Hello,

We run the field robotics group of an agricultural college. We need a wheeled outdoor robot that carries loads by itself between sheds, greenhouses and yard, as a prototype on which our students and partner farms can test navigation. We expect to order five a year.

It should carry 300 kg at up to 1.5 m/s and run five hours on a charge. We build the load decks ourselves. They will lie no higher than 800 mm and keep rain off the inside, but the ground is often wet and there is frost. Our yards have 5% slopes, hollows of 20 mm, humps of 30 mm and drain lips of 10 mm.

The robot has to fit 1,400 x 1,100 mm and 1,000 mm high, turn round in a lane 1.8 m wide, and weigh no more than 250 kg so that our tail lift takes it with a load. People walk where it drives. It must notice them on every side, stop within 1.5 m from full speed on level ground with full load, and have emergency stops within reach from any side. With flat batteries, two people must still be able to push it away.

We will change the controls often, so everything electrical should be reachable from above. Our modules clip on 35 mm EN 60715 rail, our switches take 22 mm holes, and our 9 inch touch panel needs a cut-out of 251 x 166 mm.

We can pay about 35,000 euros for each robot, with no separate tooling bill. We know you work with foundries, plastics moulders, machinists, laminators, printing bureaus, fabricators, extruders and the automation wholesalers, and leave that choice to you.

Kind regards

## Design

**What 300 kg on a farm yard asks**

I start with a budget of 185 kg for the robot. The pieces as sized add up to about 216 kg, so I use 516 kg laden. On a 5% slope, starting at 0.5 m/s², the robot needs 253 N for the slope, 258 N to accelerate and about 78 N for rolling, together 589 N. Two wheels of 350 mm diameter share that: 589 x 0.175 / 2 = 52 N m each.

The ground is the harder demand. The driven wheels must keep their grip in a hollow of 20 mm, and that settles the layout.

**Turning in 1.8 m**

Two driven wheels that steer by their difference in speed need no steering gear. With the axle near the rear, 372 mm behind the middle, the far front corner would sweep about 1.1 m, a circle of 2.2 m. With the axle in the middle, the farthest points are the stop buttons on the corners, at about 785 mm. The circle is 1.57 m, so the axle goes in the middle and a swivel castor stands near each corner.

**Keeping the driven wheels on the ground**

On a rigid frame, a hollow between the castors leaves the driven tyres hanging. Springs over the driven wheels would cure that, but their push barely grows with the payload, while the force needed does.

So each driven wheel shares a rocker with the castor ahead of it. The tub stands on the two rocker pivots and the two rear castors. The pivot lies 180 mm ahead of the axle, and the castor's swivel axis 192 mm ahead of the pivot. The travel of -6 to 8 degrees follows a hollow of 27 mm and a hump of 36 mm with the castors trailing.

With the payload in the middle the two tyres carry about 1,700 N. The 589 N then asks a friction of about 0.35.

The price of this layout is a short base ahead. The tub's 150 kg or so act 285 mm behind the pivots, because the batteries lie over the rear castors. The payload may therefore stand up to 150 x 285 / 300 = 142 mm ahead of the pivots, or 320 mm ahead of the middle, before the rear castors lift. A rubber spring on each rocker resists the dip beyond that, and rubber stops end the travel both ways.

**Drive and hub**

At 1.5 m/s the wheel turns at 82 rpm. A 32:1 planetary gearbox puts the motor at 2,620 of its 3,000 rpm. A 750 W servo motor gives 2.4 x 32 x 0.94 = 72 N m, against 52 needed. The motor could peak at 140 N m, above the gearbox's 110 N m rating. The drivers therefore hold its current to 27 A, 1.5 times the rated 18 A. That gives 108 N m, and only at a crawl.

The tyre's middle runs 79 mm outside the rocker's arm. I don't hang that on the gearbox. A turned housing holds a 6006 and a 6206 bearing 35.5 mm apart, and the gearbox gives torque only. With the load far forward a tyre carries about 1.5 kN. Scrubbing sideways at a friction of 0.6 adds 0.9 kN x 0.175 m = 158 N m. The outer bearing then sees 1.5 x 65.5 / 35.5 + 158 / 35.5 = 7.2 kN, against a static rating of 11.2 kN, and the inner one about 5.7 kN, against 8.3 kN. The 30 mm shaft, in 42CrMo4, bends at about 77 MPa there.

**A tub without tooling**

A cast or moulded body needs tools, which the buyer won't pay for and five robots a year can't spread. I weld the tub from laser-cut 5052 aluminium: a 10 mm floor, 6 mm walls, and 8 mm bulkheads, spine and dividers that locate themselves by tabs in the floor's slots. Posts, guards, front panel and brackets are cut and folded. The rocker's arm, pads and gusset are S355 plate, cut and welded. Only pivot blocks, castor spacers and the round parts of hubs, wheels, pivots and drives are milled or turned from stock. Castors, tyres, gearboxes and the electrics are bought, except one small board that switches lamps and sounders.

The tyre is taller than the floor's underside at 310 mm. Raising the floor would lift the batteries, so each tyre rises through a well of 112 x 336 mm under a folded cover.

The deck lies on the tops of eight corner strips, 715 mm above the ground. With the payload central, each takes 2,943 / 8 = 368 N. The posts rise another 165 mm and keep the deck from sliding off; its corners must be cut to clear them and the sensors behind them.

**People around it**

Two safety scanners hang at opposite corners. Each sees 270 degrees, so together they cover all sides. The other two corners carry the emergency stops, 610 mm above the ground, because ISO 13850 asks for at least 0.6 m. Folded guards keep legs out of the castors' sweep. The driven wheels stand only 45 mm inside the floor's edge, so a flat 6 mm bar runs past each of them from guard to guard, 41 mm outside the tyre. Its top is 150 mm up, just below the scanners' windows.

The guards' underside is 100 mm up, and toes would fit below. Rubber skirts on all four sides therefore hang down to 40 mm, which clears a hump of 30 mm by 10. With the rear castors on such a hump, the front skirt sinks by 30 x 421 / 607 = 21 mm and still clears level ground by 19. A second hump ahead would brush it, and the rubber gives.

Spring-applied brakes on the motors give 2 x 32 = 64 N m at each wheel, or 731 N in all. That slows 516 kg at 1.42 m/s² and stops it in 0.79 m. For pushing, a spring-return key switch lifts both brakes from a small buffer battery. Letting go, or pressing either stop, closes them.

**Power and cables**

Two 25.6 V, 50 Ah lithium iron phosphate batteries in series hold 2,560 Wh, which is 5.7 hours at the 450 W I allow as an average. Full or frozen batteries can't take braking energy, so a chopper feeds a 300 W resistor. Holding 1.5 m/s down a 5% slope gives about 260 W.

The rail sits on a shelf in the front bay that lifts out by four screws, once the leads to it are undone. Motor, brake and encoder leads hang in slack bends from each rocker and enter by split frames that pass their plugs. No cable crosses an endlessly turning joint.

**Assembly and service**

The tub is welded first and its dowel holes are reamed. Each rocker is built complete on the bench and lifted until the two dowels in its pivot block, which set the wheel's toe, enter the floor; four M10 screws from above hold it. It drops out the same way once its three leads are unplugged and their entry frame is opened. Rear castors, scanners, guards, skirts and covers follow, and the castors' guards are drawn tight once the wheel guards line up with them. Then come power parts, front panel, posts and shelf, and the batteries last.

**Check against the brief**

- Payload 300 kg: met by calculation, if its centre stays between 100 mm behind the middle and 150 mm ahead of it, and no more than 300 mm above the deck. The deck therefore needs this zone marked on it, and lashing points that hold the load there. At rest on level ground the centre could stand 320 mm ahead, in a brake stop about 180 mm. A scanner stop down a 5% slope sets the front end: it pulls tub and load forward with 1.2 + 0.49 = 1.69 m/s², or 0.172 of their weight. The load's centre is then 865 mm above the pivots and the tub's about 250 mm. That takes 0.172 x (300 x 865 + 150 x 250) / 300 = 170 mm from the 142 mm, which leaves the load 28 mm behind the pivots. The tyres' grip sets the rear end: each 100 mm takes about 210 N off them, and at a friction of 0.4 a start on the slope needs 589 / 0.4 = 1,470 of their 1,700 N. Both ends are to be tested.
- Speed 1.5 m/s: met, at 2,620 motor rpm.
- Five hours: 5.7 by calculation; to be tested.
- Size: met, about 1,265 x 995 x 880 mm over keys and stop buttons, within 1,400 x 1,100 x 1,000 mm.
- Deck height: met, 715 mm of the 800 allowed, once the laptop on the tub and its lead are taken off.
- Turning in 1.8 m: met, 1.57 m.
- Mass 250 kg: about 216 kg, over my own budget of 185; to be weighed.
- Slope of 5%: met for torque, with 52 of 72 N m. Wet grip is to be tested.
- Hollows and humps: met for travel, 27 and 36 mm. In a 20 mm hollow the rocker springs take an estimated 400 N off the tyres. A start on the slope then asks a friction of 589 / 1,300 = 0.45, more than wet asphalt's 0.4, so softer springs or a gentler start have to be worked out before release and grip there is to be tested. The tub stands on four points, so a hollow under one side only also unloads that side's rocker; that is to be tested too.
- Lips of 10 mm: to be tested. I estimate that 13 mm needs a friction of 0.45, so wet ground may need a run-up.
- Stop within 1.5 m: 0.79 m plus reaction by the brakes alone. For a scanner the drivers slow the robot first; at the 0.5 m/s² of a start that would take 2.25 m, so they ramp down at 1.2 m/s² there. That takes 0.94 m and 54 of the 72 N m, and leaves 0.56 m, or 0.37 s, for scanners and controllers to react. The brakes ask a friction of 0.43; on wet asphalt at 0.4 the tyres slide and it takes about 0.85 m, or 0.97 m with the load at the rear end of its zone. To be tested.
- Detection on every side and stops within reach: met in layout, with the stops 10 mm above the 0.6 m in ISO 13850; the scanner fields are to be tested.
- Pushing when flat: provided for; to be tested. Laden it takes 78 N on the level and 78 + 253 = 331 N up the slope, plus the drag of gearboxes and motors, which has to be measured.
- Access from above: met for everything in the tub, once deck and shelf are lifted off; missed for motors, brakes, encoders and scanners, which hang under the floor. Can you accept reaching those from below?
- Rail, switches and touch panel: met, with a 35 x 7.5 mm rail, 22.3 mm holes for 22 mm switches and a cut-out of 251 x 166 mm.
- Wet and frost: the tub is open and relies on the deck against rain. Ten drain holes empty it; spray is to be tested. Frost stays open: the batteries can't be charged below 0 °C and give less in the cold, and no heater is in the model. The running time in frost must be worked out from their data sheet. Can you charge the robot in a frost-free shed, or must I add a heater?
- 35,000 euros: not costed; parts, welding and assembly have to be priced before release. Cut and folded sheet, stock bar and bought units serve it, and there is no tooling.

One more trade-off: the wheel guards and skirts keep feet away from the tyres, but a guard and its skirt must come off before the wheel behind them can. Above the wheel guards the tyres stay open for 310 - 150 = 160 mm, since the scanners look past there, so hands and clothes at that height still rely on the scanners. The skirts will also wear on rough ground. Whether a gap of 40 mm stops your people's shoes is to be tested.

design.py (build123d, millimetres) builds the pieces and their assembly, and ends with product, the parts list, where each made piece names the folder of its shop programs. Its other words: bodies: what moves as one, the first standing still; joins: how the copies of a body hold; joints: a tree, each at 0 in the pose drawn; stops: copies that meet at the end of a range; couples: gears, screws, belts and cables; rolls: how it runs on the floor; cables: drawn only; order: each copy with the way it comes from, and how far; show: about six seconds of the product at work; along: threaded on before the wire is fixed; bends: pressed aside as the other moves; carries: the load of its use; yearly: how many are made in a year; spec: the ratings, loads, sizes and flows of such a product; drives: what moves each axis; tools: tool points with their payload; unit: two parts of one bought reducer or screw. Part 1 of 4:

FILE: design.py
"""Outdoor autonomous mobile robot: an open aluminium tub on two sprung rockers, each with a drive wheel and a castor, and two more castors behind.

The touch panel faces -y, which is forward; +x is the robot's left. The origin is on the ground under the drive axle.
"""
import math

from build123d import *


# ---------------------------------------------------------------- sizes

PITCH = {3: 0.5, 4: 0.7, 5: 0.8, 6: 1, 8: 1.25, 10: 1.5, 12: 1.75, 16: 2}  # ISO coarse threads
CLEAR = {3: 3.4, 4: 4.5, 5: 5.5, 6: 6.6, 8: 9, 10: 11, 12: 13}  # ISO 273 clearance holes
FINE = 1.5  # pitch of glands, switch barrels and the shaft nut
SHEET, SHEET_R = 3, 4  # thin folded pieces: thickness, inside radius
HEAVY, HEAVY_R = 4, 5  # posts, guards and shelf
RELIEF = 1.5  # a bend stops this short of a corner
SEAM = 0.3  # each flange stops this short of its neighbour
EDGE_BREAK = 0.3  # taken off every laser-cut edge when it is deburred; the edges are drawn square

# Posts
POST_X, POST_Y = 475, 600  # their outer faces
POST_CORNER, POST_LEG = 40, 60
POST_TOP, POST_FOOT, SKIRT_FOOT, SKIRT_FROM = 880, 307, 275, 20
POST_SCREWS, POST_SCREW_Z = (22, 50), 652  # along each leg
FACET = POST_CORNER / math.sqrt(2)  # half the width of the middle facet
FACET_PLAY = 1  # behind it, so that the two legs seat on the floor's edges

# Tub
FLOOR_Z, FLOOR_T = 310, 10
DECK = FLOOR_Z + FLOOR_T
RIM = 640
DEPTH = RIM - DECK
FLOOR_X, FLOOR_Y = POST_X - HEAVY, POST_Y - HEAVY
FOOT_SCREW_Z = FLOOR_Z + FLOOR_T / 2
EDGE_THREAD, EDGE_DRILL = 14, 17  # depths of the holes in the floor's edge
WALL, PLATE = 6, 8  # outer walls and strips; bulkheads, spine and dividers
WALL_X, WALL_Y = FLOOR_X - WALL, FLOOR_Y - WALL  # outer faces of the walls
SIDE_END, END_END = 505, 380  # half lengths of the side and end walls
STRIP_FROM, STRIP_TO, STRIP_TOP = 8, 90, 715  # along a post's leg
WALL_SCREW, WALL_SCREW_Z = 78, (340, 485, 627)
WALL_SLOT = (8.5, 6)  # under each screw's head, for what the welded walls and the folded panel stray
BULKHEAD_Y, DIVIDER_Y, DIVIDER_X = 312, 130, 300
BULKHEAD_FACE = BULKHEAD_Y - PLATE / 2  # toward the axle
NOTCH_X, NOTCH_Z = 118, 400
TAB, TAB_H, TAB_PLAY = 40, 9, 0.4  # tabs in the floor's slots
BULKHEAD_TABS, DIVIDER_TABS, SPINE_TABS = (-380, -100, 100, 380), (-170, 170), (-230, 0, 230)
PORT_X, PORT_Z, PORT_D = 45, 598, 60  # round cable holes in the front bulkhead
OUTER_WINDOW, INNER_WINDOW = (385, 420, 110, 110), (62, 420, 76, 110)  # middle, height, width, tall
SPINE_WINDOW, WINDOW_R = (232, *OUTER_WINDOW[1:]), 15
BULKHEAD_RELIEF, SPINE_RELIEF = (215, 430, 170, 130), (55, 400, 80, 90)  # windows that only save weight
POLE_HOLE_X, POLE_HOLE_Z, POLE_HOLE = 65, 503, 30  # the batteries' leads pass the rear bulkhead
EDGING_T, EDGING_LAP = 1.5, 5  # rubber edging in every opening that cables pass
WELL_X, WELL_W, WELL_L, COVER_H, COVER_FOOT = 379, 112, 336, 76, 28  # the tyre swings up and forward, and clears them with its bump stop squashed by 15
COVER_SCREWS = [(x, s * (WELL_L / 2 + 21)) for x in (-35, 35) for s in (-1, 1)]
DRAIN_D, DRAINS = 14, [(x, y) for x in (-60, 60) for y in (-345, -270, 0, 270, 345)]
SCUPPER_W, SCUPPER_DEEP = 100, 20  # a notch in the floor's front edge
ENTRY_Y, ENTRY, ENTRY_CUT, ENTRY_SCREW, ENTRY_BORES = 175, (120, 58, 17), (86, 36), (51.5, 16), (4, 9, 4)  # split frames, whose openings pass the drives' plugs

# Front panel
NOSE_X, RECESS_X, RECESS = 172, 338, 34
STAY_X, STAY_W, STAY_Z = 148, 32, (334, 626)
HMI_Z, HMI_W, HMI_H, HMI_T, HMI_DEEP = 520, 272, 180, 6, 55
HMI_CUT, GLASS, DISPLAY = (251, 166), (222, 154), (195, 117)  # cut-out of a 9 inch panel
CLAMP_X, CLAMP_Y, CLAMP_Z, CLAMP_SCREW, HOOK = 80, HMI_CUT[1] / 2 - 0.5, -16, 5.5, (10, 3, 4)
SWITCH_HOLE, BARREL = 22.3, 22  # IEC 60947-5-1
SWITCH_NOTCH, ISOLATOR_NOTCH = (3.2, 24.1 - SWITCH_HOLE / 2), (6.2, 16.5)  # width and reach: that standard's one under each bezel, two under the isolator's nut
LUG_PLAY, SWITCH_LUG, ISOLATOR_LUG = 0.2, 2, SHEET - 0.2  # the lugs that stand in them, and their lengths
BUTTON_X, KEY_X, UPPER_Z, LOWER_Z = 210, 292, 563, 441
RELEASE_X, RELEASE_Z, RELEASE_TURN = -90, 560, 45  # the key switch in the rear wall that releases the brakes
SERVICE_X, SERVICE_Z, SERVICE_W, SERVICE_H, SERVICE_T = -272, 503, 68, 106, 25
SERVICE_CUT, SERVICE_SCREW, SERVICE_THREAD = (42, 62), 44, 11

# Lamps, stops and sensors
LAMP_L, LAMP_W, LAMP_T, LAMP_SCREW, LEAD_HOLE = 86, 30, 4, 36, 6
INDICATOR_Z, FRONT_LAMP_Z, SIDE_LAMP_Z = 466, 391, 490
STOP_Z, SOUNDER_Z = 610, 616
SONAR_Z, SONAR_EYE, SONAR_D, SONAR_T = 712, 32, 23, 22
SONAR_SCREWS = [(u, z) for u in (-18, 18) for z in (-48, 48)]
SCANNER_IN, SCANNER_R, SCANNER_BACK = 50, 53, 50  # its axis behind the facet; its back behind the axis
SCANNER_TOP, SCANNER_SEAM, WINDOW_TOP, SCANNER_FOOT = 302, 252, 206, 154
SCANNER_DISPLAY, SCANNER_FLUTE, SCANNER_FLUTES = (30, 6, 16), (3, 4, 28), (55, 65)  # recesses in its body: wide, twice as deep, tall; the flutes' angles from the front
SCANNER_SCREW_Y, SCANNER_SCREW_Z, SCANNER_LEAD = 14, (260, 238), 22
BRACKET_W, BRACKET_H, BRACKET_SCREW, BRACKET_HOLE = 46, 82, 32, 23
GLAND_D, GLAND_FLATS, GLAND_H, GLAND_LEADS = 25, 30, 28, ((-4.5, 7), (5.5, 5))  # each lead's place and diameter

# Castors and guards
CASTOR_X, CASTOR_Y = 240, 372
CASTOR_D = 200  # wheel diameter
CASTOR_W = 50  # tread width
CASTOR_H = 235  # total height, floor to plate top
CASTOR_PL = 140  # plate length
CASTOR_PW = 110  # plate width
CASTOR_PT = 4  # plate thickness
CASTOR_HX = 105  # bolt holes apart, along the plate's length
CASTOR_HY = 80  # bolt holes apart, along its width
CASTOR_HOLE = 11  # bolt hole
CASTOR_OFF = 55  # axle behind the swivel axis
CASTOR_HUB = 59  # hub length, between the fork's legs
CASTOR_AXLE = 12  # axle bolt
CASTOR_T = 4  # fork sheet thickness
CASTOR_RACE = 86  # diameter of the swivel bearing
CASTOR_RH = 14  # height of the swivel bearing
SPACER_H, SPACER_BORE = FLOOR_Z - CASTOR_H, 92
GUARD_Z, GUARD_H = 100, 50
GUARD_OUT, GUARD_END, GUARD_WELL = 225, 148, 166  # from the swivel axis
STRUT_FROM, STRUT_TO = 82, 146
STRUT_FLANGE, STRUT_BOLT, STRUT_PITCH = 38, 23, 36  # two M8 in each strut
CORNER_STRUT, CORNER_STRUT_W = 175, 80
GUARD_HOLE, GUARD_HOLE_Z, GUARD_HOLE_PITCH = 4, 27, 130  # M4, three in each outer side
GUARD_MIDDLE = (GUARD_OUT - POST_CORNER - GUARD_END + (HEAVY + HEAVY_R) * (2 - math.sqrt(2))) / 2  # of such a side, from the swivel axis toward the corner
WHEEL_GUARD_L, WHEEL_GUARD_HOLES = 1100, (-130, 0, 130)  # M4, for the skirt between the castors' guards
TOE_Z, TOE_H, TOE_T, TOE_SIDE, TOE_END = 40, 100, 4, 1192, 950  # rubber skirts: foot, height, thickness and the two lengths
TOE_HOLE, TOE_WASHER = GUARD_Z + GUARD_HOLE_Z - TOE_Z, (4.3, 12, 1)
STRUT_H = FLOOR_Z - GUARD_Z

# Drive wheels; z runs outward along the axle from the arm's outer face
ARM_X, AXLE_Z = 300, 175
TYRE_D, TYRE_W, TYRE_OUT = 350, 90, 124
RIM_D, RIM_BORE, RIM_LIP, RIM_LIP_T, WEB_Z, WEB_T = 250, 236, 258, 6, 88, 12
CAP_D, CAP_STEP, CAP_CROWN, CAP_H, CAP_BORE, CAP_ROOM, CAP_PCD = 186, 16, 152, 26, 136, 22, 170
CAP_SEAT, CAP_SINK = 6, 8  # metal under each sunk screw's head, and its counterbore
WHEEL_PCD, WHEEL_SPIGOT, FLANGE_D, FLANGE_T = 100, 60, 128, 14  # four M12 on a 100 circle
RIM_CENTRE = WHEEL_SPIGOT + 0.12  # as turned: the tyre's band closes it by 0.06 to 0.1, which leaves 0.06 to 0.1 of play on the spigot
JACK_THREAD = 8  # two holes in the rim's web, for screws that push it off the shaft's flange
BEARING_D, BEARING_Z = 30, (7, 41)
LOCATING_OD, LOCATING_W, LOCATING_BORE = 55, 13, 55.02  # 6006, in an H7 seat between a lip and a circlip
BEARING_OD, BEARING_W, HOUSING_BORE, FLOAT = 62, 16, 62.02, 0.5  # 6206, which slides in an H7 seat this far from its shoulder
SEAL_D, SEAL_OD, SEAL_W, SEAL_LEAD, HOUSING_L = 40, 68, 7, (1.5, 4), 70
HOUSING_D, HOUSING_FLANGE, HOUSING_T, HOUSING_NECK, HOUSING_LIP = 82, 148, 16, 50, 4
SOCKET_ROOM, PASSAGE_D, PASSAGE_Z = 66, 56, 27  # for the locknut's socket, which is 58 across; for the 6006 on its way in
SPACER_D, SPACER_COLLAR, SPACER_COLLAR_Z = 38, 54.5, (9, 17)  # the passage centres this collar until the shaft is in
SPACER_L = BEARING_Z[1] - BEARING_Z[0] - LOCATING_W
CLIP_D, CLIP_SLOT, CLIP_T = 58, 2.15, 2  # DIN 472
SPIGOT_D, SPIGOT_L, REDUCER_PCD = 80, 4, 125  # the reducer's
BOSS_D, BOSS_L, BOSS_PLAY, REGISTER = 90, 9.5, 0.6, 4  # the housing reaches through the arm and takes that spigot
STUB_D, STUB_END, NUT_H = 25, -52, 11
SHAFT_SEAT, SHAFT_NOSE, SHAFT_STEP = BEARING_D + 0.01, 8, BEARING_Z[0] - NUT_H - 1  # k6 for the inner rings
SHAFT_RELIEF, RELIEF_DEEP, SHAFT_ROOT = (BEARING_Z[0] - 2.5, BEARING_Z[0] + 0.5), 1.1, 0.6
KEY_B, KEY_H, KEY_L, KEY_DEEP, KEY_Z = 8, 7, 32, 4, -31  # DIN 6885
KEYWAY_L, KEYWAY_B = KEY_L + 0.3, KEY_B - 0.03  # P9
ARM_T = 10
REDUCER_D, REDUCER_L, REDUCER_FLANGE, REDUCER_T, RATIO = 90, 100, 110, 12, 32
MOTOR_D, MOTOR_L, MOTOR_T, MOTOR_SPIGOT, MOTOR_PCD, MOTOR_SHAFT, TAIL_D = 80, 95, 8, 70, 90, 19, 10
BRAKE_D, BRAKE_L, BRAKE_PCD, ENCODER_D, ENCODER_L, COLLAR_D, COLLAR_L = 76, 37, 66, 40, 18, 20, 7
HOOD_L, HOOD_LAP, HOOD_T, HOOD_PLAY, HOOD_SCREW_Z, HOOD_THREAD = 88, 18, 4, 0.2, -12, 7.5
CORD, RING_GROOVE, RING_GROOVE_D = 2, (-6, -3.3), MOTOR_D + 3.1  # O-ring 80 x 2, squeezed 22%
GROMMET_HOLE, GROMMET_BORE, GROMMET_LIP = 12.5, 4, 0.7
ENCODER_LEAD_Z, BRAKE_LEAD_Z = -17, 27  # their grommets, above the axle
MOTOR_Z = -ARM_T - REDUCER_L
BRAKE_Z = MOTOR_Z - MOTOR_L
PLUG_Z, PLUG_Y = -50, 52  # the motor's power plug

# Rockers: each joins a drive wheel to the castor ahead of it, so that the tyres' load grows with the payload
# The tub's centre of mass lies 285 behind the pivots: 100 kg on its front edge, or the payload 320 ahead of the middle, leave the rear castors down.
# Beyond that the rockers' springs hold it, up to 130 kg at their stops.
PIVOT_Y, PIVOT_Z, SWING = -180, 150, (-6, 8)  # the drive wheels follow a hollow of 27 and a hump of 36 between the castors
ARM_R, ARM_CROWN, ARM_NOSE, ARM_BEND = 77, (-235, 286), (60, 18), 40  # its nose lies on the castor pad: how far it runs past the swivel axis, and its height there
ARM_THROAT = ((-204, AXLE_Z - ARM_R), (-226, 152), (-252, 188), (-302, 215))  # 10 clear of the castor's sweep
CASTOR_PAD_T, CASTOR_PAD_OUT, PAD_TAPER = 10, 72, 25
PAD_TAIL, PAD_PRONG = 136, 110  # the castor pad forks: it runs back along the arm's inner and outer face, to where the arm is deep
GUSSET_Y, GUSSET_L, GUSSET_H, GUSSET_TIP, GUSSET_TAB = -250, 66, 38, 8, (26, 24)  # under that tail, with land for its weld above the arm's edge; its tab's start and width
PAD_L, PAD_W, PAD_T, PAD_SUNK = 52, 70, 8, 6
BUMP, BUMP_AT = (50, 30, 10), (265, -20)  # diameter, height, stud; the bump pad swings forward under it
NOSE_STOP, NOSE_STOP_AT = (40, 40, 8), (CASTOR_X, -400)  # over the castor pad
SPRING_PRELOAD, BUFFER_PLATE = 0.5, 2
SPRING, SPRING_AT = (40, FLOOR_Z - CASTOR_H - CASTOR_PAD_T + SPRING_PRELOAD, 8), (CASTOR_X, -272)  # rubber, 65 N/mm: it bears on the pad's tail with 11 N m a degree, and lifts off on a hump
PIN_D, PIN_PLAY, PIN_COLLAR, PIN_FLANGE, PIN_FLANGE_T, PIN_PCD = 35, 0.04, 48, 84, 10, 66
PIN_THREAD, PIN_STUD, PIN_WASHER = 16, 26, (17, 50, 3)
BUSH_OD, BUSH_L, BUSH_FLANGE, BUSH_T, END_PLAY = 39, 26, 47, 2, 0.2
BLOCK_L, BLOCK_R, BLOCK_BACK, BLOCK_LEAN, BLOCK_H = 102, 30, 62, 13, FLOOR_Z - PIVOT_Z  # its top reaches back under the front divider
BLOCK_WINDOW, BLOCK_WINDOW_AT = (86, 44), (-8, 78)
BLOCK_SCREWS, BLOCK_THREAD, BLOCK_DRILL = [(x, y) for x in (-38, 38) for y in (18, -28)], 24, 29
DOWEL_D, DOWEL_L, DOWEL_IN, DOWELS = 10, 30, 21, ((-38, -5), (38, -5))  # they set the wheel's toe
DOWEL_OVER, DOWEL_SEAT = 0.01, 9.98  # m6, pressed into the block
DOWEL_HOLE, DOWEL_SLOT = 10.03, (14, 10.1)  # in the floor: a sliding fit for the outer one, a slot across the robot for the inner one
PIN_SHOULDER = -ARM_T - 1  # from the arm's outer face
PIN_END = PIN_SHOULDER - BLOCK_L - 2 * (BUSH_T + END_PLAY)
PIN_RELIEF = (PIN_END - 5, PIN_END - 2)
BLOCK_X = ARM_X + (PIN_SHOULDER + PIN_END) / 2

# Batteries and power parts
BATTERY_X, BATTERY_Y, BATTERY = 260, 460, (242, 175, 175)  # EN 50342-2 case LB2; over the rear castors, where they hold the tail down; each lifts straight out
TERMINAL, TERMINAL_H, POLE_R = (95, 62), 14, 8
TRAY_W, TRAY_H, TRAY_PLAY, STRAP_X, STRAP_W, STRAP_SCREW, STRAP_PLAY = 230, 30, 0.7, 40, 30, 105, 0.7  # the straps pass 32 from the poles
FOAM_Y, FOAM_L, FOAM_W, FOAM_T, FOAM_SQUEEZED = 71, 210, 20, 15, 11  # a pad under each side keeps it 5 above the heads of the screws in the floor
HEAD_HOLE = 19  # in the tray, round those heads
BOOT_D, BOOT_H, BOOT_SLEEVE, POWER_D = 26, 20, 20, 8  # a rubber boot over each pole and its 16 mm2 lead
BATTERY_Z = DECK + HEAVY + FOAM_SQUEEZED
LUG_Z = BATTERY_Z + BATTERY[2] + TERMINAL_H / 2
DRIVER_X, DRIVER_Z, DRIVER, DRIVER_SCREW = 195, 474, (150, 160, 45), (81, 65)
SOCKET_PITCH, SOCKET_OUT, SOCKET_L, SIGNAL_SOCKETS = 35, 30, 14, (-30, -10)  # the plugs of encoder, motor and brake are angled forward
LINK_Z, REPEAT_Z = (435, 445, 455, 465), 490  # plugs at both its sides: 24 V, forced release, CAN and torque off; the encoder's output
SOCKET_Y = BULKHEAD_FACE - SOCKET_OUT
PLUS_Z, MINUS_Z, STUD_L = 412, 438, 16
CONTACTOR_Y, CONTACTOR_Z, CONTACTOR_D, CONTACTOR_H, CONTACTOR_EAR, CONTACTOR_STUD = (30, 112), 562, 56, 62, 36, 14
FUSE_Y, FUSE_Z, FUSE, FUSE_EAR = 215, 582, (50, 60, 50), 34
RESISTOR_Y, RESISTOR_Z, RESISTOR, RESISTOR_LUG, RESISTOR_SCREWS = 168, 528, (27.3, 14.2, 14.8), 25.5, ((-9.15, -9.9), (9.15, 9.9))  # a 25 W case
RELAY_Y, RELAY_Z, RELAY, RELAY_EAR = 110, 470, (44, 36, 30), 28
INTERLOCK_Y = 0  # the release relay, on the other face of the spine
CHOPPER_X, CHOPPER_Z, CHOPPER, CHOPPER_EAR, CHOPPER_STUD, CHOPPER_PLUG = 105, 560, (90, 70, 40), 51, 15, 20
DUMP_X, DUMP, DUMP_EAR = -80, (180, 60, 30), 98  # the braking resistor, for which the rear bulkhead is the heat sink
BUFFER_AT, BUFFER, BUFFER_EAR = (-160, 60), (110, 100, 70), 61
CHARGE_X, CHARGE_Z, CHARGE = 262, 576, (84, 40, 24)
ROUTER_Y, ROUTER_Z, ROUTER, ROUTER_EAR, ROUTER_AERIAL = -215, 565, (130, 100, 70), 74, (-55, 25)
ROUTER_PORTS = ((-41, -183), (-55, -230))  # x and y on its top
AERIAL_STUD, AERIAL_PITCH = 6, 0.75
COMPUTER_Y, COMPUTER, COMPUTER_SCREW = 460, (180, 150, 70), (98, 55)
PORT_LANES, COMPUTER_PORT_Z = (33, 41, 49, 57), 378  # four leads side by side along the spine
IMU_AT, IMU, IMU_EAR = (-60, -200), (44, 40, 22), 30
EAR_T = 3  # mounting flanges of the bought electrics

# Shelf and rail
SHELF_Z, SHELF_X, SHELF_FRONT, SHELF_BACK, SHELF_LIP, SHELF_LIP_X = 530, 449, -502, -319, 30, 427  # it lifts out past the walls' nuts
LEDGE_W, LEDGE_L, LEDGE_SCREW = 28, 156, (-4, 42)
LEDGE_AT = (WALL_X - WALL - LEDGE_W / 2, -BULKHEAD_FACE - LEDGE_L / 2, SHELF_Z - HEAVY - PLATE / 2)
SLOT_Y, SLOT_L, SLOT_W, SLOTS = -360, 260, 30, (-293, 0, 293)
RAIL_Y, RAIL_FROM, RAIL_TO, RAIL_SCREWS = -447, -430, 324, (-400, -170, 60, 290)
RAIL_W, RAIL_H, RAIL_T = 35, 7.5, 1  # EN 60715 top-hat rail
MODULE_D, MODULE_H, MODULE_NOSE, ROW, WAY = 92, 70, 8, 34, 27
ROW_Z = SHELF_Z + MODULE_H
MODULES = {"Radio receiver": (-400, 30, 3), "Converter": (-359, 50, 2), "Supply terminals": (-308, 50, 6), "Breakers": (-246, 72, 4), "Relays": (-178, 62, 4),
           "Ethernet switch": (55, 36, 2), "Signal terminals": (155, 160, 20), "Safety controller": (272, 70, 8)}  # middle, width, ways
OUTER_WAY, ETHERNET_ROWS = 40, (-27, -9, 9, 27)  # a second tier of terminals; the switch's ports
PLC_X = {"outputs": -123, "inputs": -78, "CAN": -33, "CPU": 12}
PLC_W, PLC_PITCH, PLUG_H, PLUG_TONGUE = 45, 8, 16, (36, 12, 8)
BOARD_AT, BOARD, BOARD_T, BOARD_R, BOARD_HOLES = (380, -445), (104, 84), 1.6, 3, [(x, y) for x in (-47, 0, 47) for y in (-37, 37)]
STANDOFF_M = 3  # both threads, major diameter
STANDOFF_PITCH = 0.5  # thread pitch
STANDOFF_L = 10  # length of the hexagon, the height that it gives
STANDOFF_STUD = 6  # stud length
STANDOFF_AF = 5.5  # width across flats
STANDOFF_DEPTH = 6  # female thread depth
BOARD_OUTPUTS, BOARD_OUT_Y, BOARD_SUPPLY, BOARD_INPUT = (-32, -16, 0, 16, 32), 26, (-30, -34), (18, -34)  # its plugs

# Laptop
LAPTOP_Y, LAPTOP, LID_T, LID_LEAN = 152, (330, 228, 14), 7, 12

SIDES = (1, -1)  # left, right
CORNERS = ((1, -1), (-1, 1), (-1, -1), (1, 1))  # the first two carry scanners, the others stop buttons
BASE = (Align.CENTER, Align.CENTER, Align.MIN)
HANG = (Align.CENTER, Align.CENTER, Align.MAX)
UP = (0, 0, 1)


# ---------------------------------------------------------------- helpers

def facing(origin, way, up=UP):
    """A place whose z points along way, with its y upward."""
    return Location(Plane(origin, Vector(up).cross(Vector(way)), way))


def corner(sx, sy):
    """On the ground under a post's middle facet: x along the facet, y into the tub."""
    return Location((sx * (POST_X - POST_CORNER / 2), sy * (POST_Y - POST_CORNER / 2), 0), (0, 0, math.degrees(math.atan2(sx, -sy))))


def on_facet(z, u=0):
    return facing((u, 0, z), (0, -1, 0))


def on_leg(hand, along, z, deep=0):
    """On a post's leg, along from the fold and deep under its outer face."""
    run, out = Vector(hand, 1).normalized(), Vector(hand, -1).normalized()
    return facing(Vector(hand * FACET, 0, z) + run * along - out * deep, out)


def on_front(x, z, deep=0):
    """On the front panel, from the foot of its middle."""
    return facing((x, deep, z - DECK), (0, -1, 0))


def ring(circle, count, start=0, z=0):
    return [(circle / 2 * math.cos(math.radians(start + k * 360 / count)), circle / 2 * math.sin(math.radians(start + k * 360 / count)), z) for k in range(count)]


def four(x, y):
    return [(a * x, b * y) for a in (-1, 1) for b in (-1, 1)]


def bent(points, thick, radius):
    """The section of a folded sheet: the points run along one face, and the metal lies to their left."""
    line = [Vector(p) for p in points]
    ways = [(b - a).normalized() for a, b in zip(line, line[1:])]
    lefts = [Vector(-way.Y, way.X) for way in ways]
    back = [p + (m + n) * (thick / (1 + m.dot(n))) for p, m, n in zip(line, lefts[:1] + lefts, lefts + lefts[-1:])]
    with BuildSketch() as section:
        Polygon(*[(p.X, p.Y) for p in line + back[::-1]], align=None)
        for k in range(1, len(line) - 1):
            outer, inner = (line[k], back[k]) if ways[k - 1].cross(ways[k]).Z > 0 else (back[k], line[k])
            fillet(section.vertices().sort_by_distance(outer)[0], radius + thick)
            fillet(section.vertices().sort_by_distance(inner)[0], radius)
    return section.sketch


def keyed_hole(notch, count=1):
    """The hole of a 22 mm switch, with the notches that keep it from turning; the first points up."""
    with BuildSketch() as hole:
        Circle(SWITCH_HOLE / 2)
        with PolarLocations(0, count):
            Rectangle(*notch, align=(Align.CENTER, Align.MIN))
    return hole.sketch


def edge_plane(a, b):
    """Upright across the middle of the edge from a to b: x points to the edge's right, z back toward a."""
    run = (Vector(b) - Vector(a)).normalized()
    return Plane((Vector(a) + Vector(b)) / 2, (run.Y, -run.X, 0), -run)


def flange(a, b, high, thick, radius, foot=0, turns=(90, 90)):
    """A flange folded up from a plate's edge a-b, with a foot outward. It runs on toward the flanges that turn away at its ends."""
    reach, half = radius + thick, math.dist(a, b) / 2
    path = [(-2, 0), (reach, 0)] + ([(reach, high - thick), (reach + foot, high - thick)] if foot else [(reach, high)])
    start, end = (half + radius * math.tan(math.radians(turn / 2)) - SEAM if turn else half - RELIEF for turn in turns)
    with BuildPart() as lip:
        extrude(edge_plane(a, b) * bent(path, thick, radius), amount=half - RELIEF, both=True)
        with Locations(edge_plane(a, b).location * Pos(radius, reach, -end)):
            Box(thick, high - reach * (2 if foot else 1), start + end, align=Align.MIN)
    return lip.part


# ---------------------------------------------------------------- the tub

FLOOR_PLACE = Pos(0, 0, FLOOR_Z)
PANEL_PLACE = Pos(0, -FLOOR_Y, DECK)
CASTOR_PLACES = [Pos(sx * CASTOR_X, sy * CASTOR_Y, 0) for sx, sy in CORNERS]
GUARD_PLACES = [at * Rot(0, 0, math.degrees(math.atan2(sy, sx)) - 45) for at, (sx, sy) in zip(CASTOR_PLACES, CORNERS)]
SCANNER_PLACES = [corner(*c) * Pos(0, SCANNER_IN, 0) for c in CORNERS[:2]]
BATTERY_PLACES = [Pos(s * BATTERY_X, BATTERY_Y, 0) for s in SIDES]
STRUTS = [Pos(STRUT_BOLT - GUARD_END, (STRUT_FROM + STRUT_TO) / 2), Pos((STRUT_FROM + STRUT_TO) / 2, STRUT_BOLT - GUARD_END) * Rot(0, 0, 90),
          Rot(0, 0, 45) * Pos(CORNER_STRUT + HEAVY - STRUT_BOLT, 0)]


def plan(places, points):
    """Where these points of each place lie on the floor."""
    return [tuple((at * Pos(*p)).position)[:2] for at in places for p in points]


STRUT_BOLTS = plan(STRUTS, [(0, -STRUT_PITCH / 2), (0, STRUT_PITCH / 2)])
CASTOR_HOLES = plan(CASTOR_PLACES[1::2], four(CASTOR_HX / 2, CASTOR_HY / 2))  # the rear ones
GUARD_HOLES = plan(GUARD_PLACES, STRUT_BOLTS)
BLOCK_HOLES = [(s * BLOCK_X + x, PIVOT_Y - y) for s in SIDES for x, y in BLOCK_SCREWS]
INNER_DOWELS, OUTER_DOWELS = ([(s * (BLOCK_X + x), PIVOT_Y - y) for s in SIDES] for x, y in DOWELS)
BUMP_HOLES, NOSE_STOP_HOLES, SPRING_HOLES = ([(s * x, y) for s in SIDES] for x, y in (BUMP_AT, NOSE_STOP_AT, SPRING_AT))
COVER_HOLES = plan([Pos(s * WELL_X, 0) for s in SIDES], COVER_SCREWS)
STRAP_HOLES = plan(BATTERY_PLACES, four(STRAP_X, STRAP_SCREW))
BRACKET_HOLES = plan(SCANNER_PLACES, [(-BRACKET_SCREW, SCANNER_LEAD), (BRACKET_SCREW, SCANNER_LEAD)])
COMPUTER_HOLES = plan([Pos(0, COMPUTER_Y)], four(*COMPUTER_SCREW))
IMU_HOLES = plan([Pos(*IMU_AT)], [(-IMU_EAR, 0), (IMU_EAR, 0)])
BUFFER_HOLES = plan([Pos(*BUFFER_AT)], [(-BUFFER_EAR, 0), (BUFFER_EAR, 0)])
ENTRIES = [Pos(s * DRIVER_X, ENTRY_Y) for s in SIDES]
ENTRY_HOLES = plan(ENTRIES, four(*ENTRY_SCREW))
GLAND_HOLES = plan(SCANNER_PLACES, [(0, SCANNER_LEAD)])
LEDGE_HOLES = [(s * (LEDGE_AT[0] + LEDGE_SCREW[0]), LEDGE_AT[1] + t * LEDGE_SCREW[1]) for s in SIDES for t in SIDES]
FOOT_SCREWS = [(k, hand, along) for k in range(4) for hand in (-1, 1) for along in (POST_SCREWS[1:] if k < 2 else POST_SCREWS)]
EDGE_HOLES = [corner(*CORNERS[k]) * on_leg(hand, along, FLOOR_T / 2, HEAVY) for k, hand, along in FOOT_SCREWS]


def make_floor():
    cut = POST_CORNER - 2 * HEAVY + (HEAVY + FACET_PLAY) * math.sqrt(2)
    with BuildPart() as floor:
        with BuildSketch() as blank:
            Rectangle(2 * FLOOR_X, 2 * FLOOR_Y)
            chamfer(blank.vertices(), cut)
            fillet(blank.vertices(), HEAVY_R + 1)
            with Locations(*[(s * WELL_X, 0) for s in SIDES]):
                RectangleRounded(WELL_W, WELL_L, 10, mode=Mode.SUBTRACT)
            with Locations(*[(x, s * y) for s in SIDES for y, tabs in ((BULKHEAD_Y, BULKHEAD_TABS), (DIVIDER_Y, DIVIDER_TABS)) for x in tabs]):
                Rectangle(TAB + TAB_PLAY, PLATE + TAB_PLAY, mode=Mode.SUBTRACT)
            with Locations(*[(0, y) for y in SPINE_TABS]):
                Rectangle(PLATE + TAB_PLAY, TAB + TAB_PLAY, mode=Mode.SUBTRACT)
            with Locations((0, -FLOOR_Y)):
                RectangleRounded(SCUPPER_W, 2 * SCUPPER_DEEP, 3, mode=Mode.SUBTRACT)
            with Locations(*ENTRIES):
                RectangleRounded(*ENTRY_CUT, 3, mode=Mode.SUBTRACT)
            with Locations(*INNER_DOWELS):
                SlotOverall(*DOWEL_SLOT, mode=Mode.SUBTRACT)
            for d, places in ((CLEAR[10], CASTOR_HOLES + BLOCK_HOLES), (DOWEL_HOLE, OUTER_DOWELS), (CLEAR[8], GUARD_HOLES), (DRAIN_D, DRAINS), (4, IMU_HOLES),
                              (5, COVER_HOLES + COMPUTER_HOLES + BUFFER_HOLES + ENTRY_HOLES), (6, STRAP_HOLES + BRACKET_HOLES),
                              (BUMP[2], BUMP_HOLES), (NOSE_STOP[2], NOSE_STOP_HOLES), (SPRING[2], SPRING_HOLES), (GLAND_D, GLAND_HOLES)):
                with Locations(*places):
                    Circle(d / 2, mode=Mode.SUBTRACT)
        extrude(amount=FLOOR_T)
        with Locations(*EDGE_HOLES):  # M5 for the posts
            Hole(5 / 2, EDGE_THREAD)
            Hole((5 - PITCH[5]) / 2, EDGE_DRILL)
    return floor.part


def make_wall(half, screw):
    """A side wall or the rear wall, with the holes for its strips and its marker lamp."""
    with BuildPart() as wall:
        with BuildSketch():
            Rectangle(2 * half, DEPTH, align=(Align.CENTER, Align.MIN))
            with Locations(*[(s * screw, z - DECK) for s in SIDES for z in WALL_SCREW_Z]):
                Circle(CLEAR[5] / 2, mode=Mode.SUBTRACT)
            with Locations((0, SIDE_LAMP_Z - DECK)):
                Circle(LEAD_HOLE / 2, mode=Mode.SUBTRACT)
                with GridLocations(2 * LAMP_SCREW, 0, 2, 1):
                    Circle(3 / 2, mode=Mode.SUBTRACT)
        extrude(amount=WALL)
    return wall.part


def make_side_wall():
    return make_wall(SIDE_END, POST_Y - POST_CORNER - WALL_SCREW)


def make_rear_wall():
    with BuildPart() as wall:
        add(make_wall(END_END, POST_X - POST_CORNER - WALL_SCREW))
        extrude(Pos(-RELEASE_X, RELEASE_Z - DECK) * keyed_hole(SWITCH_NOTCH), amount=WALL, mode=Mode.SUBTRACT)
    return wall.part


def tabbed(half, tabs, windows=()):
    """The outline of a plate that stands in the floor's slots, with a window each side of its middle for each one listed."""
    with BuildSketch() as outline:
        Rectangle(2 * half, DEPTH, align=(Align.CENTER, Align.MIN))
        with Locations(*[(x, 0) for x in tabs]):
            Rectangle(TAB, TAB_H, align=(Align.CENTER, Align.MAX))
        for x, z, wide, tall in windows:
            with Locations((-x, z - DECK), (x, z - DECK)):
                RectangleRounded(wide, tall, WINDOW_R, mode=Mode.SUBTRACT)
    return outline.sketch


def make_front_bulkhead():
    with BuildPart() as bulkhead:
        extrude(tabbed(WALL_X - WALL, BULKHEAD_TABS, (OUTER_WINDOW, INNER_WINDOW, BULKHEAD_RELIEF)), amount=PLATE / 2, both=True)
        with Locations(*[(s * PORT_X, PORT_Z - DECK) for s in SIDES]):
            Hole(PORT_D / 2)
        with Locations(*[(s * LEDGE_AT[0], LEDGE_AT[2] - DECK) for s in SIDES]):  # notches for the shelf's ledges
            Box(LEDGE_W + TAB_PLAY, PLATE + TAB_PLAY, PLATE, mode=Mode.SUBTRACT)
    return bulkhead.part


def make_rear_bulkhead():
    with BuildPart() as bulkhead:
        extrude(tabbed(WALL_X - WALL, BULKHEAD_TABS, (OUTER_WINDOW, INNER_WINDOW)), amount=PLATE / 2, both=True)
        with Locations(*plan([Pos(s * DRIVER_X, DRIVER_Z - DECK) for s in SIDES], four(*DRIVER_SCREW)),
                       *[(x + s * ear, CHOPPER_Z - DECK) for x, ear in ((CHOPPER_X, CHOPPER_EAR), (DUMP_X, DUMP_EAR)) for s in SIDES]):  # M5
            Hole(5 / 2)
        with Locations(*[(CHARGE_X, CHARGE_Z - DECK + s * CHARGE[1] / 4) for s in SIDES]):  # M4
            Hole(4 / 2)
        with Locations(*[(s * POLE_HOLE_X, POLE_HOLE_Z - DECK) for s in SIDES]):
            Hole(POLE_HOLE / 2)
    return bulkhead.part


def make_spine():
    with BuildPart() as spine:
        extrude(tabbed(BULKHEAD_FACE, SPINE_TABS, (SPINE_WINDOW, SPINE_RELIEF)), amount=PLATE / 2, both=True)
        with Locations(*[(s * DIVIDER_Y, 0) for s in SIDES]):  # notches for the dividers
            Box(PLATE + TAB_PLAY, NOTCH_Z - DECK + TAB_PLAY, PLATE, align=(Align.CENTER, Align.MIN, Align.CENTER), mode=Mode.SUBTRACT)
        with Locations(*[(y, CONTACTOR_Z - DECK + s * CONTACTOR_EAR) for y in CONTACTOR_Y for s in SIDES],
                       *[(FUSE_Y + s * FUSE_EAR, FUSE_Z - DECK) for s in SIDES],
                       *[(y + s * RELAY_EAR, RELAY_Z - DECK) for y in (RELAY_Y, INTERLOCK_Y) for s in SIDES],
                       *[(ROUTER_Y + s * ROUTER_EAR, ROUTER_Z - DECK) for s in SIDES]):  # M5
            Hole(5 / 2)
        with Locations(*plan([Pos(RESISTOR_Y, RESISTOR_Z - DECK)], RESISTOR_SCREWS)):  # M3
            Hole(3 / 2)
    return spine.part


def make_divider():
    with BuildPart() as divider:
        with BuildSketch():
            add(tabbed(DIVIDER_X, DIVIDER_TABS))
            with Locations((0, NOTCH_Z - DECK)):
                RectangleRounded(2 * NOTCH_X, 2 * DEPTH, 15, align=(Align.CENTER, Align.MIN), mode=Mode.SUBTRACT)
        extrude(amount=PLATE / 2, both=True)
    return divider.part


def make_panel_stay():
    with BuildPart() as stay:
        with BuildSketch():
            Rectangle(STAY_W, DEPTH - 2, align=(Align.CENTER, Align.MIN))
            with Locations(*[(0, z - DECK) for z in STAY_Z]):
                Circle(5 / 2, mode=Mode.SUBTRACT)
        extrude(amount=WALL)
    return stay.part


def make_front_panel():
    half = [(NOSE_X, 0), (NOSE_X, RECESS), (RECESS_X, RECESS), (RECESS_X, WALL), (END_END, WALL)]
    with BuildPart() as panel:
        extrude(bent([(-x, y) for x, y in half[::-1]] + half, SHEET, SHEET_R), amount=DEPTH)
        for at, size in ((on_front(0, HMI_Z), HMI_CUT), (on_front(SERVICE_X, SERVICE_Z, RECESS), SERVICE_CUT)):
            with BuildSketch(at):
                RectangleRounded(*size, 2)
            extrude(amount=-SHEET, mode=Mode.SUBTRACT)
        for x, z in ((BUTTON_X, UPPER_Z), (BUTTON_X, LOWER_Z), (KEY_X, UPPER_Z)):
            extrude(on_front(x, z, RECESS) * keyed_hole(SWITCH_NOTCH), amount=-SHEET, mode=Mode.SUBTRACT)
        extrude(on_front(KEY_X, LOWER_Z, RECESS) * keyed_hole(ISOLATOR_NOTCH, 2), amount=-SHEET, mode=Mode.SUBTRACT)
        for d, places in ((CLEAR[5], [on_front(s * STAY_X, z) for s in SIDES for z in STAY_Z]),
                          (CLEAR[5], [on_front(s * (POST_X - POST_CORNER - WALL_SCREW), z, WALL) for s in SIDES for z in WALL_SCREW_Z]),
                          (CLEAR[4], [on_front(SERVICE_X, SERVICE_Z + s * SERVICE_SCREW, RECESS) for s in SIDES]),
                          (LEAD_HOLE, [on_front(0, FRONT_LAMP_Z)]), (3, [on_front(s * LAMP_SCREW, FRONT_LAMP_Z) for s in SIDES])):
            with Locations(*places):
                Hole(d / 2, SHEET)
    return panel.part


def make_corner_strip():
    """Laps a wall and a post's leg. x runs from the post's fold along the leg."""
    with BuildPart() as strip:
        with BuildSketch() as blank:
            with Locations((STRIP_FROM, 0)):
                Rectangle(STRIP_TO - STRIP_FROM, RIM - DECK, align=Align.MIN)
                Rectangle(POST_LEG - STRIP_FROM, STRIP_TOP - DECK, align=Align.MIN)
            fillet(blank.vertices().filter_by_position(Axis.Y, DEPTH, STRIP_TOP), 3)
            with Locations(*[(WALL_SCREW, z - DECK) for z in WALL_SCREW_Z]):
                SlotOverall(*WALL_SLOT, mode=Mode.SUBTRACT)
            with Locations(*[(along, POST_SCREW_Z - DECK) for along in POST_SCREWS]):
                Circle(CLEAR[5] / 2, mode=Mode.SUBTRACT)
        extrude(amount=WALL / 2, both=True)
    return strip.part


def make_post(foot, foot_screws):
    """The folded post with the holes for its screws and its indicator."""
    tip = POST_LEG / math.sqrt(2)
    with BuildPart() as post:
        extrude(Pos(0, 0, foot) * bent([(-FACET - tip, tip), (-FACET, 0), (FACET, 0), (FACET + tip, tip)], HEAVY, HEAVY_R), amount=POST_TOP - foot)
        with Locations(*[on_leg(hand, along, POST_SCREW_Z) for hand in SIDES for along in POST_SCREWS],
                       *[on_leg(hand, along, FOOT_SCREW_Z) for hand in SIDES for along in foot_screws]):
            Hole(CLEAR[5] / 2, HEAVY)
        with Locations(on_facet(INDICATOR_Z)):
            Hole(LEAD_HOLE / 2, HEAVY)
        with Locations(*[on_facet(INDICATOR_Z + s * LAMP_SCREW) for s in SIDES]):
            Hole(3 / 2, HEAVY)
    return post.part


def make_stop_post():
    with BuildPart() as post:
        add(make_post(POST_FOOT, POST_SCREWS))
        extrude(on_facet(STOP_Z) * keyed_hole(SWITCH_NOTCH), amount=-HEAVY, mode=Mode.SUBTRACT)
    return post.part


def make_scanner_post():
    with BuildPart() as post:
        add(make_post(POST_FOOT, POST_SCREWS[1:]))
        for hand in SIDES:  # a skirt each side of the scanner
            with Locations(on_leg(hand, (SKIRT_FROM + POST_LEG) / 2, SKIRT_FOOT)):
                Box(POST_LEG - SKIRT_FROM, POST_FOOT - SKIRT_FOOT, HEAVY, align=(Align.CENTER, Align.MIN, Align.MAX))
        with Locations(on_facet(SOUNDER_Z)):
            Hole(SWITCH_HOLE / 2, HEAVY)
        with Locations(*[on_facet(SONAR_Z + s * SONAR_EYE) for s in SIDES]):
            Hole(SONAR_D / 2 + 0.25, HEAVY)
        with Locations(*[on_facet(SONAR_Z + z, u) for u, z in SONAR_SCREWS]):
            Hole(CLEAR[3] / 2, HEAVY)
    return post.part


def make_scanner_bracket():
    out = SCANNER_R + SHEET
    with BuildPart() as bracket:
        extrude(Plane.XZ * bent([(out, -BRACKET_H), (out, 0), (-out, 0), (-out, -BRACKET_H)], SHEET, SHEET_R), amount=BRACKET_W / 2, both=True)
        with GridLocations(2 * BRACKET_SCREW, 0, 2, 1):
            Hole(CLEAR[6] / 2, SHEET)
        Hole(BRACKET_HOLE / 2, SHEET)
        with Locations(*[facing((0, SCANNER_SCREW_Y - SCANNER_LEAD, z - FLOOR_Z), (1, 0, 0)) for z in SCANNER_SCREW_Z]):
            Hole(CLEAR[5] / 2)
    return bracket.part


def make_guard():
    """A tray round the castor's sweep, with three struts up to the floor. Its origin is on the swivel axis."""
    reach = HEAVY + HEAVY_R
    out, end = GUARD_OUT - reach, GUARD_END - reach
    nose = 2 * GUARD_OUT - POST_CORNER - reach * math.sqrt(2) - out
    slant, heel, root = GUARD_WELL * math.tan(math.radians(22.5)), 100, (CORNER_STRUT + reach) * math.sqrt(2) - GUARD_WELL
    half = [(nose, out), (-end, out), (-end, heel), (heel - slant - GUARD_WELL, heel), (-slant, GUARD_WELL), (root, GUARD_WELL)]
    tray = half + [(y, x) for x, y in half[::-1]]
    with BuildPart() as guard:
        with BuildSketch():
            Polygon(*tray, align=None)
        extrude(amount=HEAVY)
        for k, turns in ((0, (45, 90)), (1, (90, 0)), (9, (0, 90)), (10, (90, 45)), (11, (45, 45))):
            add(flange(tray[k], tray[(k + 1) % len(tray)], GUARD_H, HEAVY, HEAVY_R, turns=turns))
        strut = bent([(0, reach), (0, STRUT_H), (-STRUT_FLANGE, STRUT_H)], HEAVY, HEAVY_R)
        for a, b in (((-GUARD_END, STRUT_TO), (-GUARD_END, STRUT_FROM)), ((STRUT_FROM, -GUARD_END), (STRUT_TO, -GUARD_END))):
            extrude(edge_plane(a, b) * strut, amount=(STRUT_TO - STRUT_FROM) / 2, both=True)
        strut = bent([(-2, 0), (reach, 0), (reach, STRUT_H - HEAVY), (HEAVY_R + STRUT_FLANGE, STRUT_H - HEAVY)], HEAVY, HEAVY_R)
        extrude(edge_plane(tray[5], tray[6]) * strut, amount=CORNER_STRUT_W / 2, both=True)
        with Locations(*[(x, y, STRUT_H) for x, y in STRUT_BOLTS]):
            Hole(CLEAR[8] / 2, HEAVY)
        for k, count in ((0, 3), (10, 3)):  # M4 for the wheel guards and skirts
            with Locations(edge_plane(tray[k], tray[k + 1]).location * Location((reach, GUARD_HOLE_Z, 0), (0, 90, 0))):
                with GridLocations(GUARD_HOLE_PITCH, 0, count, 1):
                    Hole(GUARD_HOLE / 2, HEAVY)
    return guard.part


SIDE_SCREW_Y, END_SCREW_X = ([s * (at + GUARD_MIDDLE + k * GUARD_HOLE_PITCH) for s in SIDES for k in (-1, 0, 1)] for at in (CASTOR_Y, CASTOR_X))


def make_wheel_guard():
    """A flat bar past the drive wheel, from one castor's guard to the other's."""
    with BuildPart() as bar:
        with BuildSketch():
            Rectangle(WHEEL_GUARD_L, GUARD_H, align=(Align.CENTER, Align.MIN))
            for d, places in ((CLEAR[4], SIDE_SCREW_Y), (4, WHEEL_GUARD_HOLES)):
                with Locations(*[(y, GUARD_HOLE_Z) for y in places]):
                    Circle(d / 2, mode=Mode.SUBTRACT)
        extrude(amount=WALL)
    return bar.part


def make_toe_skirt(long, places):
    """A rubber strip that hangs from the guards."""
    with BuildPart() as skirt:
        with BuildSketch():
            Rectangle(long, TOE_H, align=(Align.CENTER, Align.MIN))
            with Locations(*[(x, TOE_HOLE) for x in places]):
                Circle(CLEAR[4] / 2, mode=Mode.SUBTRACT)
        extrude(amount=TOE_T)
    return skirt.part


def make_wheel_cover():
    """An open box, fitted upside down over the wheel well."""
    x, y = WELL_W / 2 - SHEET_R, WELL_L / 2 - SHEET_R
    rim = [(x, -y), (x, y), (-x, y), (-x, -y)]
    with BuildPart() as cover:
        Box(2 * x, 2 * y, SHEET, align=BASE)
        for k in range(4):
            add(flange(rim[k], rim[(k + 1) % 4], COVER_H, SHEET, SHEET_R, foot=COVER_FOOT * (k % 2)))
        with Locations(*[(a, b, COVER_H) for a, b in COVER_SCREWS]):
            Hole(CLEAR[5] / 2, SHEET)
    return cover.part


def make_shelf():
    """A shallow channel, fitted upside down: its x runs the other way from the robot's. Its ends lie on the ledges."""
    reach = HEAVY + HEAVY_R
    front, back = SHELF_FRONT - RAIL_Y + reach, SHELF_BACK - RAIL_Y - reach
    with BuildPart() as shelf:
        with BuildSketch():
            Polygon((SHELF_X, front), (SHELF_X, back), (-SHELF_X, back), (-SHELF_X, front), align=None)
            with Locations(*[(-at, SLOT_Y - RAIL_Y) for at in SLOTS]):
                SlotOverall(SLOT_L, SLOT_W, mode=Mode.SUBTRACT)
            with Locations(*[(-at, 0) for at in RAIL_SCREWS], *[(x, y - RAIL_Y) for x, y in LEDGE_HOLES]):
                Circle(CLEAR[5] / 2, mode=Mode.SUBTRACT)
            with Locations((-BOARD_AT[0], BOARD_AT[1] - RAIL_Y)):
                with Locations(*BOARD_HOLES):
                    Circle(3 / 2, mode=Mode.SUBTRACT)
        extrude(amount=HEAVY)
        for s, y in zip(SIDES, (back, front)):
            add(flange((s * SHELF_LIP_X, y), (-s * SHELF_LIP_X, y), SHELF_LIP, HEAVY, HEAVY_R, turns=(0, 0)))
    return shelf.part


def make_shelf_ledge():
    with BuildPart() as ledge:
        with BuildSketch():
            Rectangle(LEDGE_W, LEDGE_L)
            with Locations(*[(LEDGE_SCREW[0], s * LEDGE_SCREW[1]) for s in SIDES]):
                Circle(5 / 2, mode=Mode.SUBTRACT)
        extrude(amount=PLATE / 2, both=True)
    return ledge.part


def make_battery_tray():
    """It fits either side: its holes clear the heads of the castor's and the guard's screws on both."""
    x = BATTERY[0] / 2 + TRAY_PLAY + HEAVY
    heads = [(a - BATTERY_X, b - BATTERY_Y) for a, b in CASTOR_HOLES + GUARD_HOLES if abs(a - BATTERY_X) < x and abs(b - BATTERY_Y) < TRAY_W / 2]
    with BuildPart() as tray:
        extrude(Plane.XZ * bent([(-x, TRAY_H), (-x, 0), (x, 0), (x, TRAY_H)], HEAVY, HEAVY_R), amount=TRAY_W / 2, both=True)
        with Locations(*four(STRAP_X, STRAP_SCREW)):
            Hole(CLEAR[6] / 2)
        with Locations(*[(s * a, b) for s in SIDES for a, b in heads]):
            Hole(HEAD_HOLE / 2)
    return tray.part


def make_battery_strap():
    half = [(BATTERY[1] / 2 + STRAP_PLAY, FOAM_SQUEEZED + BATTERY[2]), (BATTERY[1] / 2 + STRAP_PLAY, 0), (TRAY_W / 2, 0)]
    with BuildPart() as strap:
        extrude(Plane.YZ * bent([(-y, z) for y, z in half[::-1]] + half, SHEET, SHEET_R), amount=STRAP_W / 2, both=True)
        with Locations((0, -STRAP_SCREW), (0, STRAP_SCREW)):
            Hole(CLEAR[6] / 2)
    return strap.part


def make_castor_spacer():
    with BuildPart() as spacer:
        with BuildSketch():
            Rectangle(CASTOR_PL, CASTOR_PW)
            Circle(SPACER_BORE / 2, mode=Mode.SUBTRACT)
            with GridLocations(CASTOR_HX, CASTOR_HY, 2, 2):
                Circle(CLEAR[10] / 2, mode=Mode.SUBTRACT)
        extrude(amount=SPACER_H)
    return spacer.part

def make_signal_board():
    with BuildPart() as board:
        with BuildSketch():
            RectangleRounded(*BOARD, BOARD_R)
            with Locations(*BOARD_HOLES):
                Circle(3.2 / 2, mode=Mode.SUBTRACT)
        extrude(amount=BOARD_T)
    return board.part


# ---------------------------------------------------------------- rockers

PIN_SCREWS, PAD_SCREWS = ring(PIN_PCD, 4, 45), four(CASTOR_HY / 2, CASTOR_HX / 2)
BLOCK_TOP = facing((0, BLOCK_H, 0), (0, 1, 0), (1, 0, 0))  # x across the robot, y to the front
BLOCK_FOOT = Vector(-BLOCK_R, 0).rotate(Axis.Z, BLOCK_LEAN)
BLOCK_KNEE = BLOCK_FOOT.Y + (BLOCK_BACK + BLOCK_FOOT.X) / math.tan(math.radians(BLOCK_LEAN))


def make_pivot_block():
    """Its origin is on the pivot's axis, which runs along z; x points to the front."""
    with BuildPart() as block:
        with BuildSketch():
            Polygon((BLOCK_R, 0), (BLOCK_R, BLOCK_H), (-BLOCK_BACK, BLOCK_H), (-BLOCK_BACK, BLOCK_KNEE), (BLOCK_FOOT.X, BLOCK_FOOT.Y), align=None)
            Circle(BLOCK_R)
            with Locations(BLOCK_WINDOW_AT):
                SlotOverall(*BLOCK_WINDOW, rotation=90, mode=Mode.SUBTRACT)
        extrude(amount=BLOCK_L / 2, both=True)
        Hole(BUSH_OD / 2)
        chamfer(block.edges().filter_by(GeomType.CIRCLE).group_by(SortBy.RADIUS)[0], 1)
        with Locations(BLOCK_TOP):
            with Locations(*BLOCK_SCREWS):
                Hole(10 / 2, BLOCK_THREAD)
                Hole((10 - PITCH[10]) / 2, BLOCK_DRILL)
            with Locations(*DOWELS):
                Hole(DOWEL_SEAT / 2, DOWEL_IN + 2)
    return block.part


def make_arm_plate():
    """Its origin is on the wheel's axis; x points to the rear. The hub and the pivot pin are screwed to the same face."""
    top, pad, tip, step = AXLE_Z + ARM_R, CASTOR_H + CASTOR_PAD_T, -CASTOR_Y - ARM_NOSE[0], (CASTOR_PL + TAB_PLAY) / 2 - CASTOR_Y
    outline = [(ARM_R, AXLE_Z - ARM_R), (ARM_R, top), (-PAD_W, top), ARM_CROWN, (step, ARM_CROWN[1]), (tip, pad + ARM_NOSE[1]), (tip, pad), (step, pad), (step, ARM_THROAT[-1][1]), *ARM_THROAT[-2::-1]]
    with BuildPart() as plate:
        with BuildSketch() as blank:
            Polygon(*[(y, z - AXLE_Z) for y, z in outline], align=None)
            fillet(blank.vertices().filter_by_position(Axis.X, ARM_THROAT[-2][0] - 1, ARM_R), ARM_BEND)
            with Locations((-CASTOR_Y, pad - AXLE_Z)):  # a tab for the castor pad
                Rectangle(TAB, TAB_H, align=(Align.CENTER, Align.MAX))
            with Locations((0, ARM_R)):  # a notch for the bump pad
                Rectangle(TAB + TAB_PLAY, 2 * PAD_SUNK, mode=Mode.SUBTRACT)
            Circle((BOSS_D + BOSS_PLAY) / 2, mode=Mode.SUBTRACT)
            with Locations(*ring(REDUCER_PCD, 4, 45)):
                Circle(CLEAR[8] / 2, mode=Mode.SUBTRACT)
            with Locations((PIVOT_Y, PIVOT_Z - AXLE_Z)):
                Circle((PIN_COLLAR + TAB_PLAY) / 2, mode=Mode.SUBTRACT)
                with Locations(*PIN_SCREWS):
                    Circle(8 / 2, mode=Mode.SUBTRACT)
        extrude(amount=ARM_T / 2, both=True)
    return plate.part


def make_castor_pad():
    """Its origin is on the swivel axis; x points outward, y to the rear. For the other side it is turned over."""
    inner, face, far, end = -CASTOR_PW / 2, ARM_X - ARM_T - CASTOR_X, ARM_X + TAB_PLAY - CASTOR_X, CASTOR_PL / 2
    with BuildPart() as pad:
        with BuildSketch() as blank:
            Polygon((inner, -end), (CASTOR_PAD_OUT, -end), (CASTOR_PAD_OUT, PAD_PRONG), (far, PAD_PRONG), (far, end),
                    (face, end), (face, PAD_TAIL), (inner + PAD_TAPER, PAD_TAIL), (inner, end), align=None)
            fillet(blank.vertices().filter_by(lambda corner: not face - 1 < corner.X < far + 1), 6)
            with Locations((face + ARM_T / 2, 0)):
                Rectangle(ARM_T + TAB_PLAY, TAB + TAB_PLAY, mode=Mode.SUBTRACT)
            with Locations((face - GUSSET_TAB[0] - GUSSET_TAB[1] / 2, CASTOR_Y + GUSSET_Y)):
                Rectangle(GUSSET_TAB[1] + TAB_PLAY, PAD_T + TAB_PLAY, mode=Mode.SUBTRACT)
            with Locations(*PAD_SCREWS):
                Circle(10 / 2, mode=Mode.SUBTRACT)
        extrude(amount=CASTOR_PAD_T / 2, both=True)
    return pad.part


def make_pad_gusset():
    """Its origin is in the corner between the arm's inner face and the castor pad's underside; x points inward."""
    with BuildPart() as gusset:
        with BuildSketch():
            Polygon((0, -GUSSET_TIP), (0, -GUSSET_H), (GUSSET_TIP, -GUSSET_H), (GUSSET_L, -GUSSET_TIP), (GUSSET_L, 0), (GUSSET_TIP, 0), align=None)  # the cut corner clears the pad's weld
            with Locations((GUSSET_TAB[0], 0)):
                Rectangle(GUSSET_TAB[1], TAB_H, align=Align.MIN)
        extrude(amount=PAD_T / 2, both=True)
    return gusset.part


def make_bump_pad():
    """Its shoulders at x = 0 stand against the arm plate, its tab in the plate's notch."""
    with BuildPart() as pad:
        with BuildSketch() as blank:
            Rectangle(PAD_L, PAD_W, align=(Align.MAX, Align.CENTER))
            fillet(blank.vertices().group_by(Axis.X)[0], 10)
            Rectangle(TAB_H, TAB, align=(Align.MIN, Align.CENTER))
        extrude(amount=PAD_T)
    return pad.part


def make_pivot_pin():
    """Its flange lies on the arm's outer face, at z = 0; the washer is drawn against its far shoulder."""
    r, collar, rim, stud, tip = (PIN_D - PIN_PLAY) / 2, PIN_COLLAR / 2, PIN_FLANGE / 2, PIN_THREAD / 2, PIN_END - PIN_STUD
    with BuildPart() as pin:
        with BuildSketch(Plane.XZ):
            Polygon((0, tip), (stud - 1.5, tip), (stud, tip + 1.5), (stud, PIN_RELIEF[0]), (stud - 1.5, PIN_RELIEF[0]), (stud - 1.5, PIN_RELIEF[1]), (stud, PIN_RELIEF[1]), (stud, PIN_END),
                    (r - 1, PIN_END), (r, PIN_END + 2), (r, PIN_SHOULDER - SHAFT_ROOT), (r + SHAFT_ROOT, PIN_SHOULDER), (collar - 0.5, PIN_SHOULDER), (collar, PIN_SHOULDER + 0.5), (collar, 0),
                    (rim - 1, 0), (rim, 1), (rim, PIN_FLANGE_T - 1), (rim - 1, PIN_FLANGE_T), (0, PIN_FLANGE_T), align=None)
        revolve(axis=Axis.Z)
        with Locations(*PIN_SCREWS):
            Hole(CLEAR[8] / 2)
    return pin.part
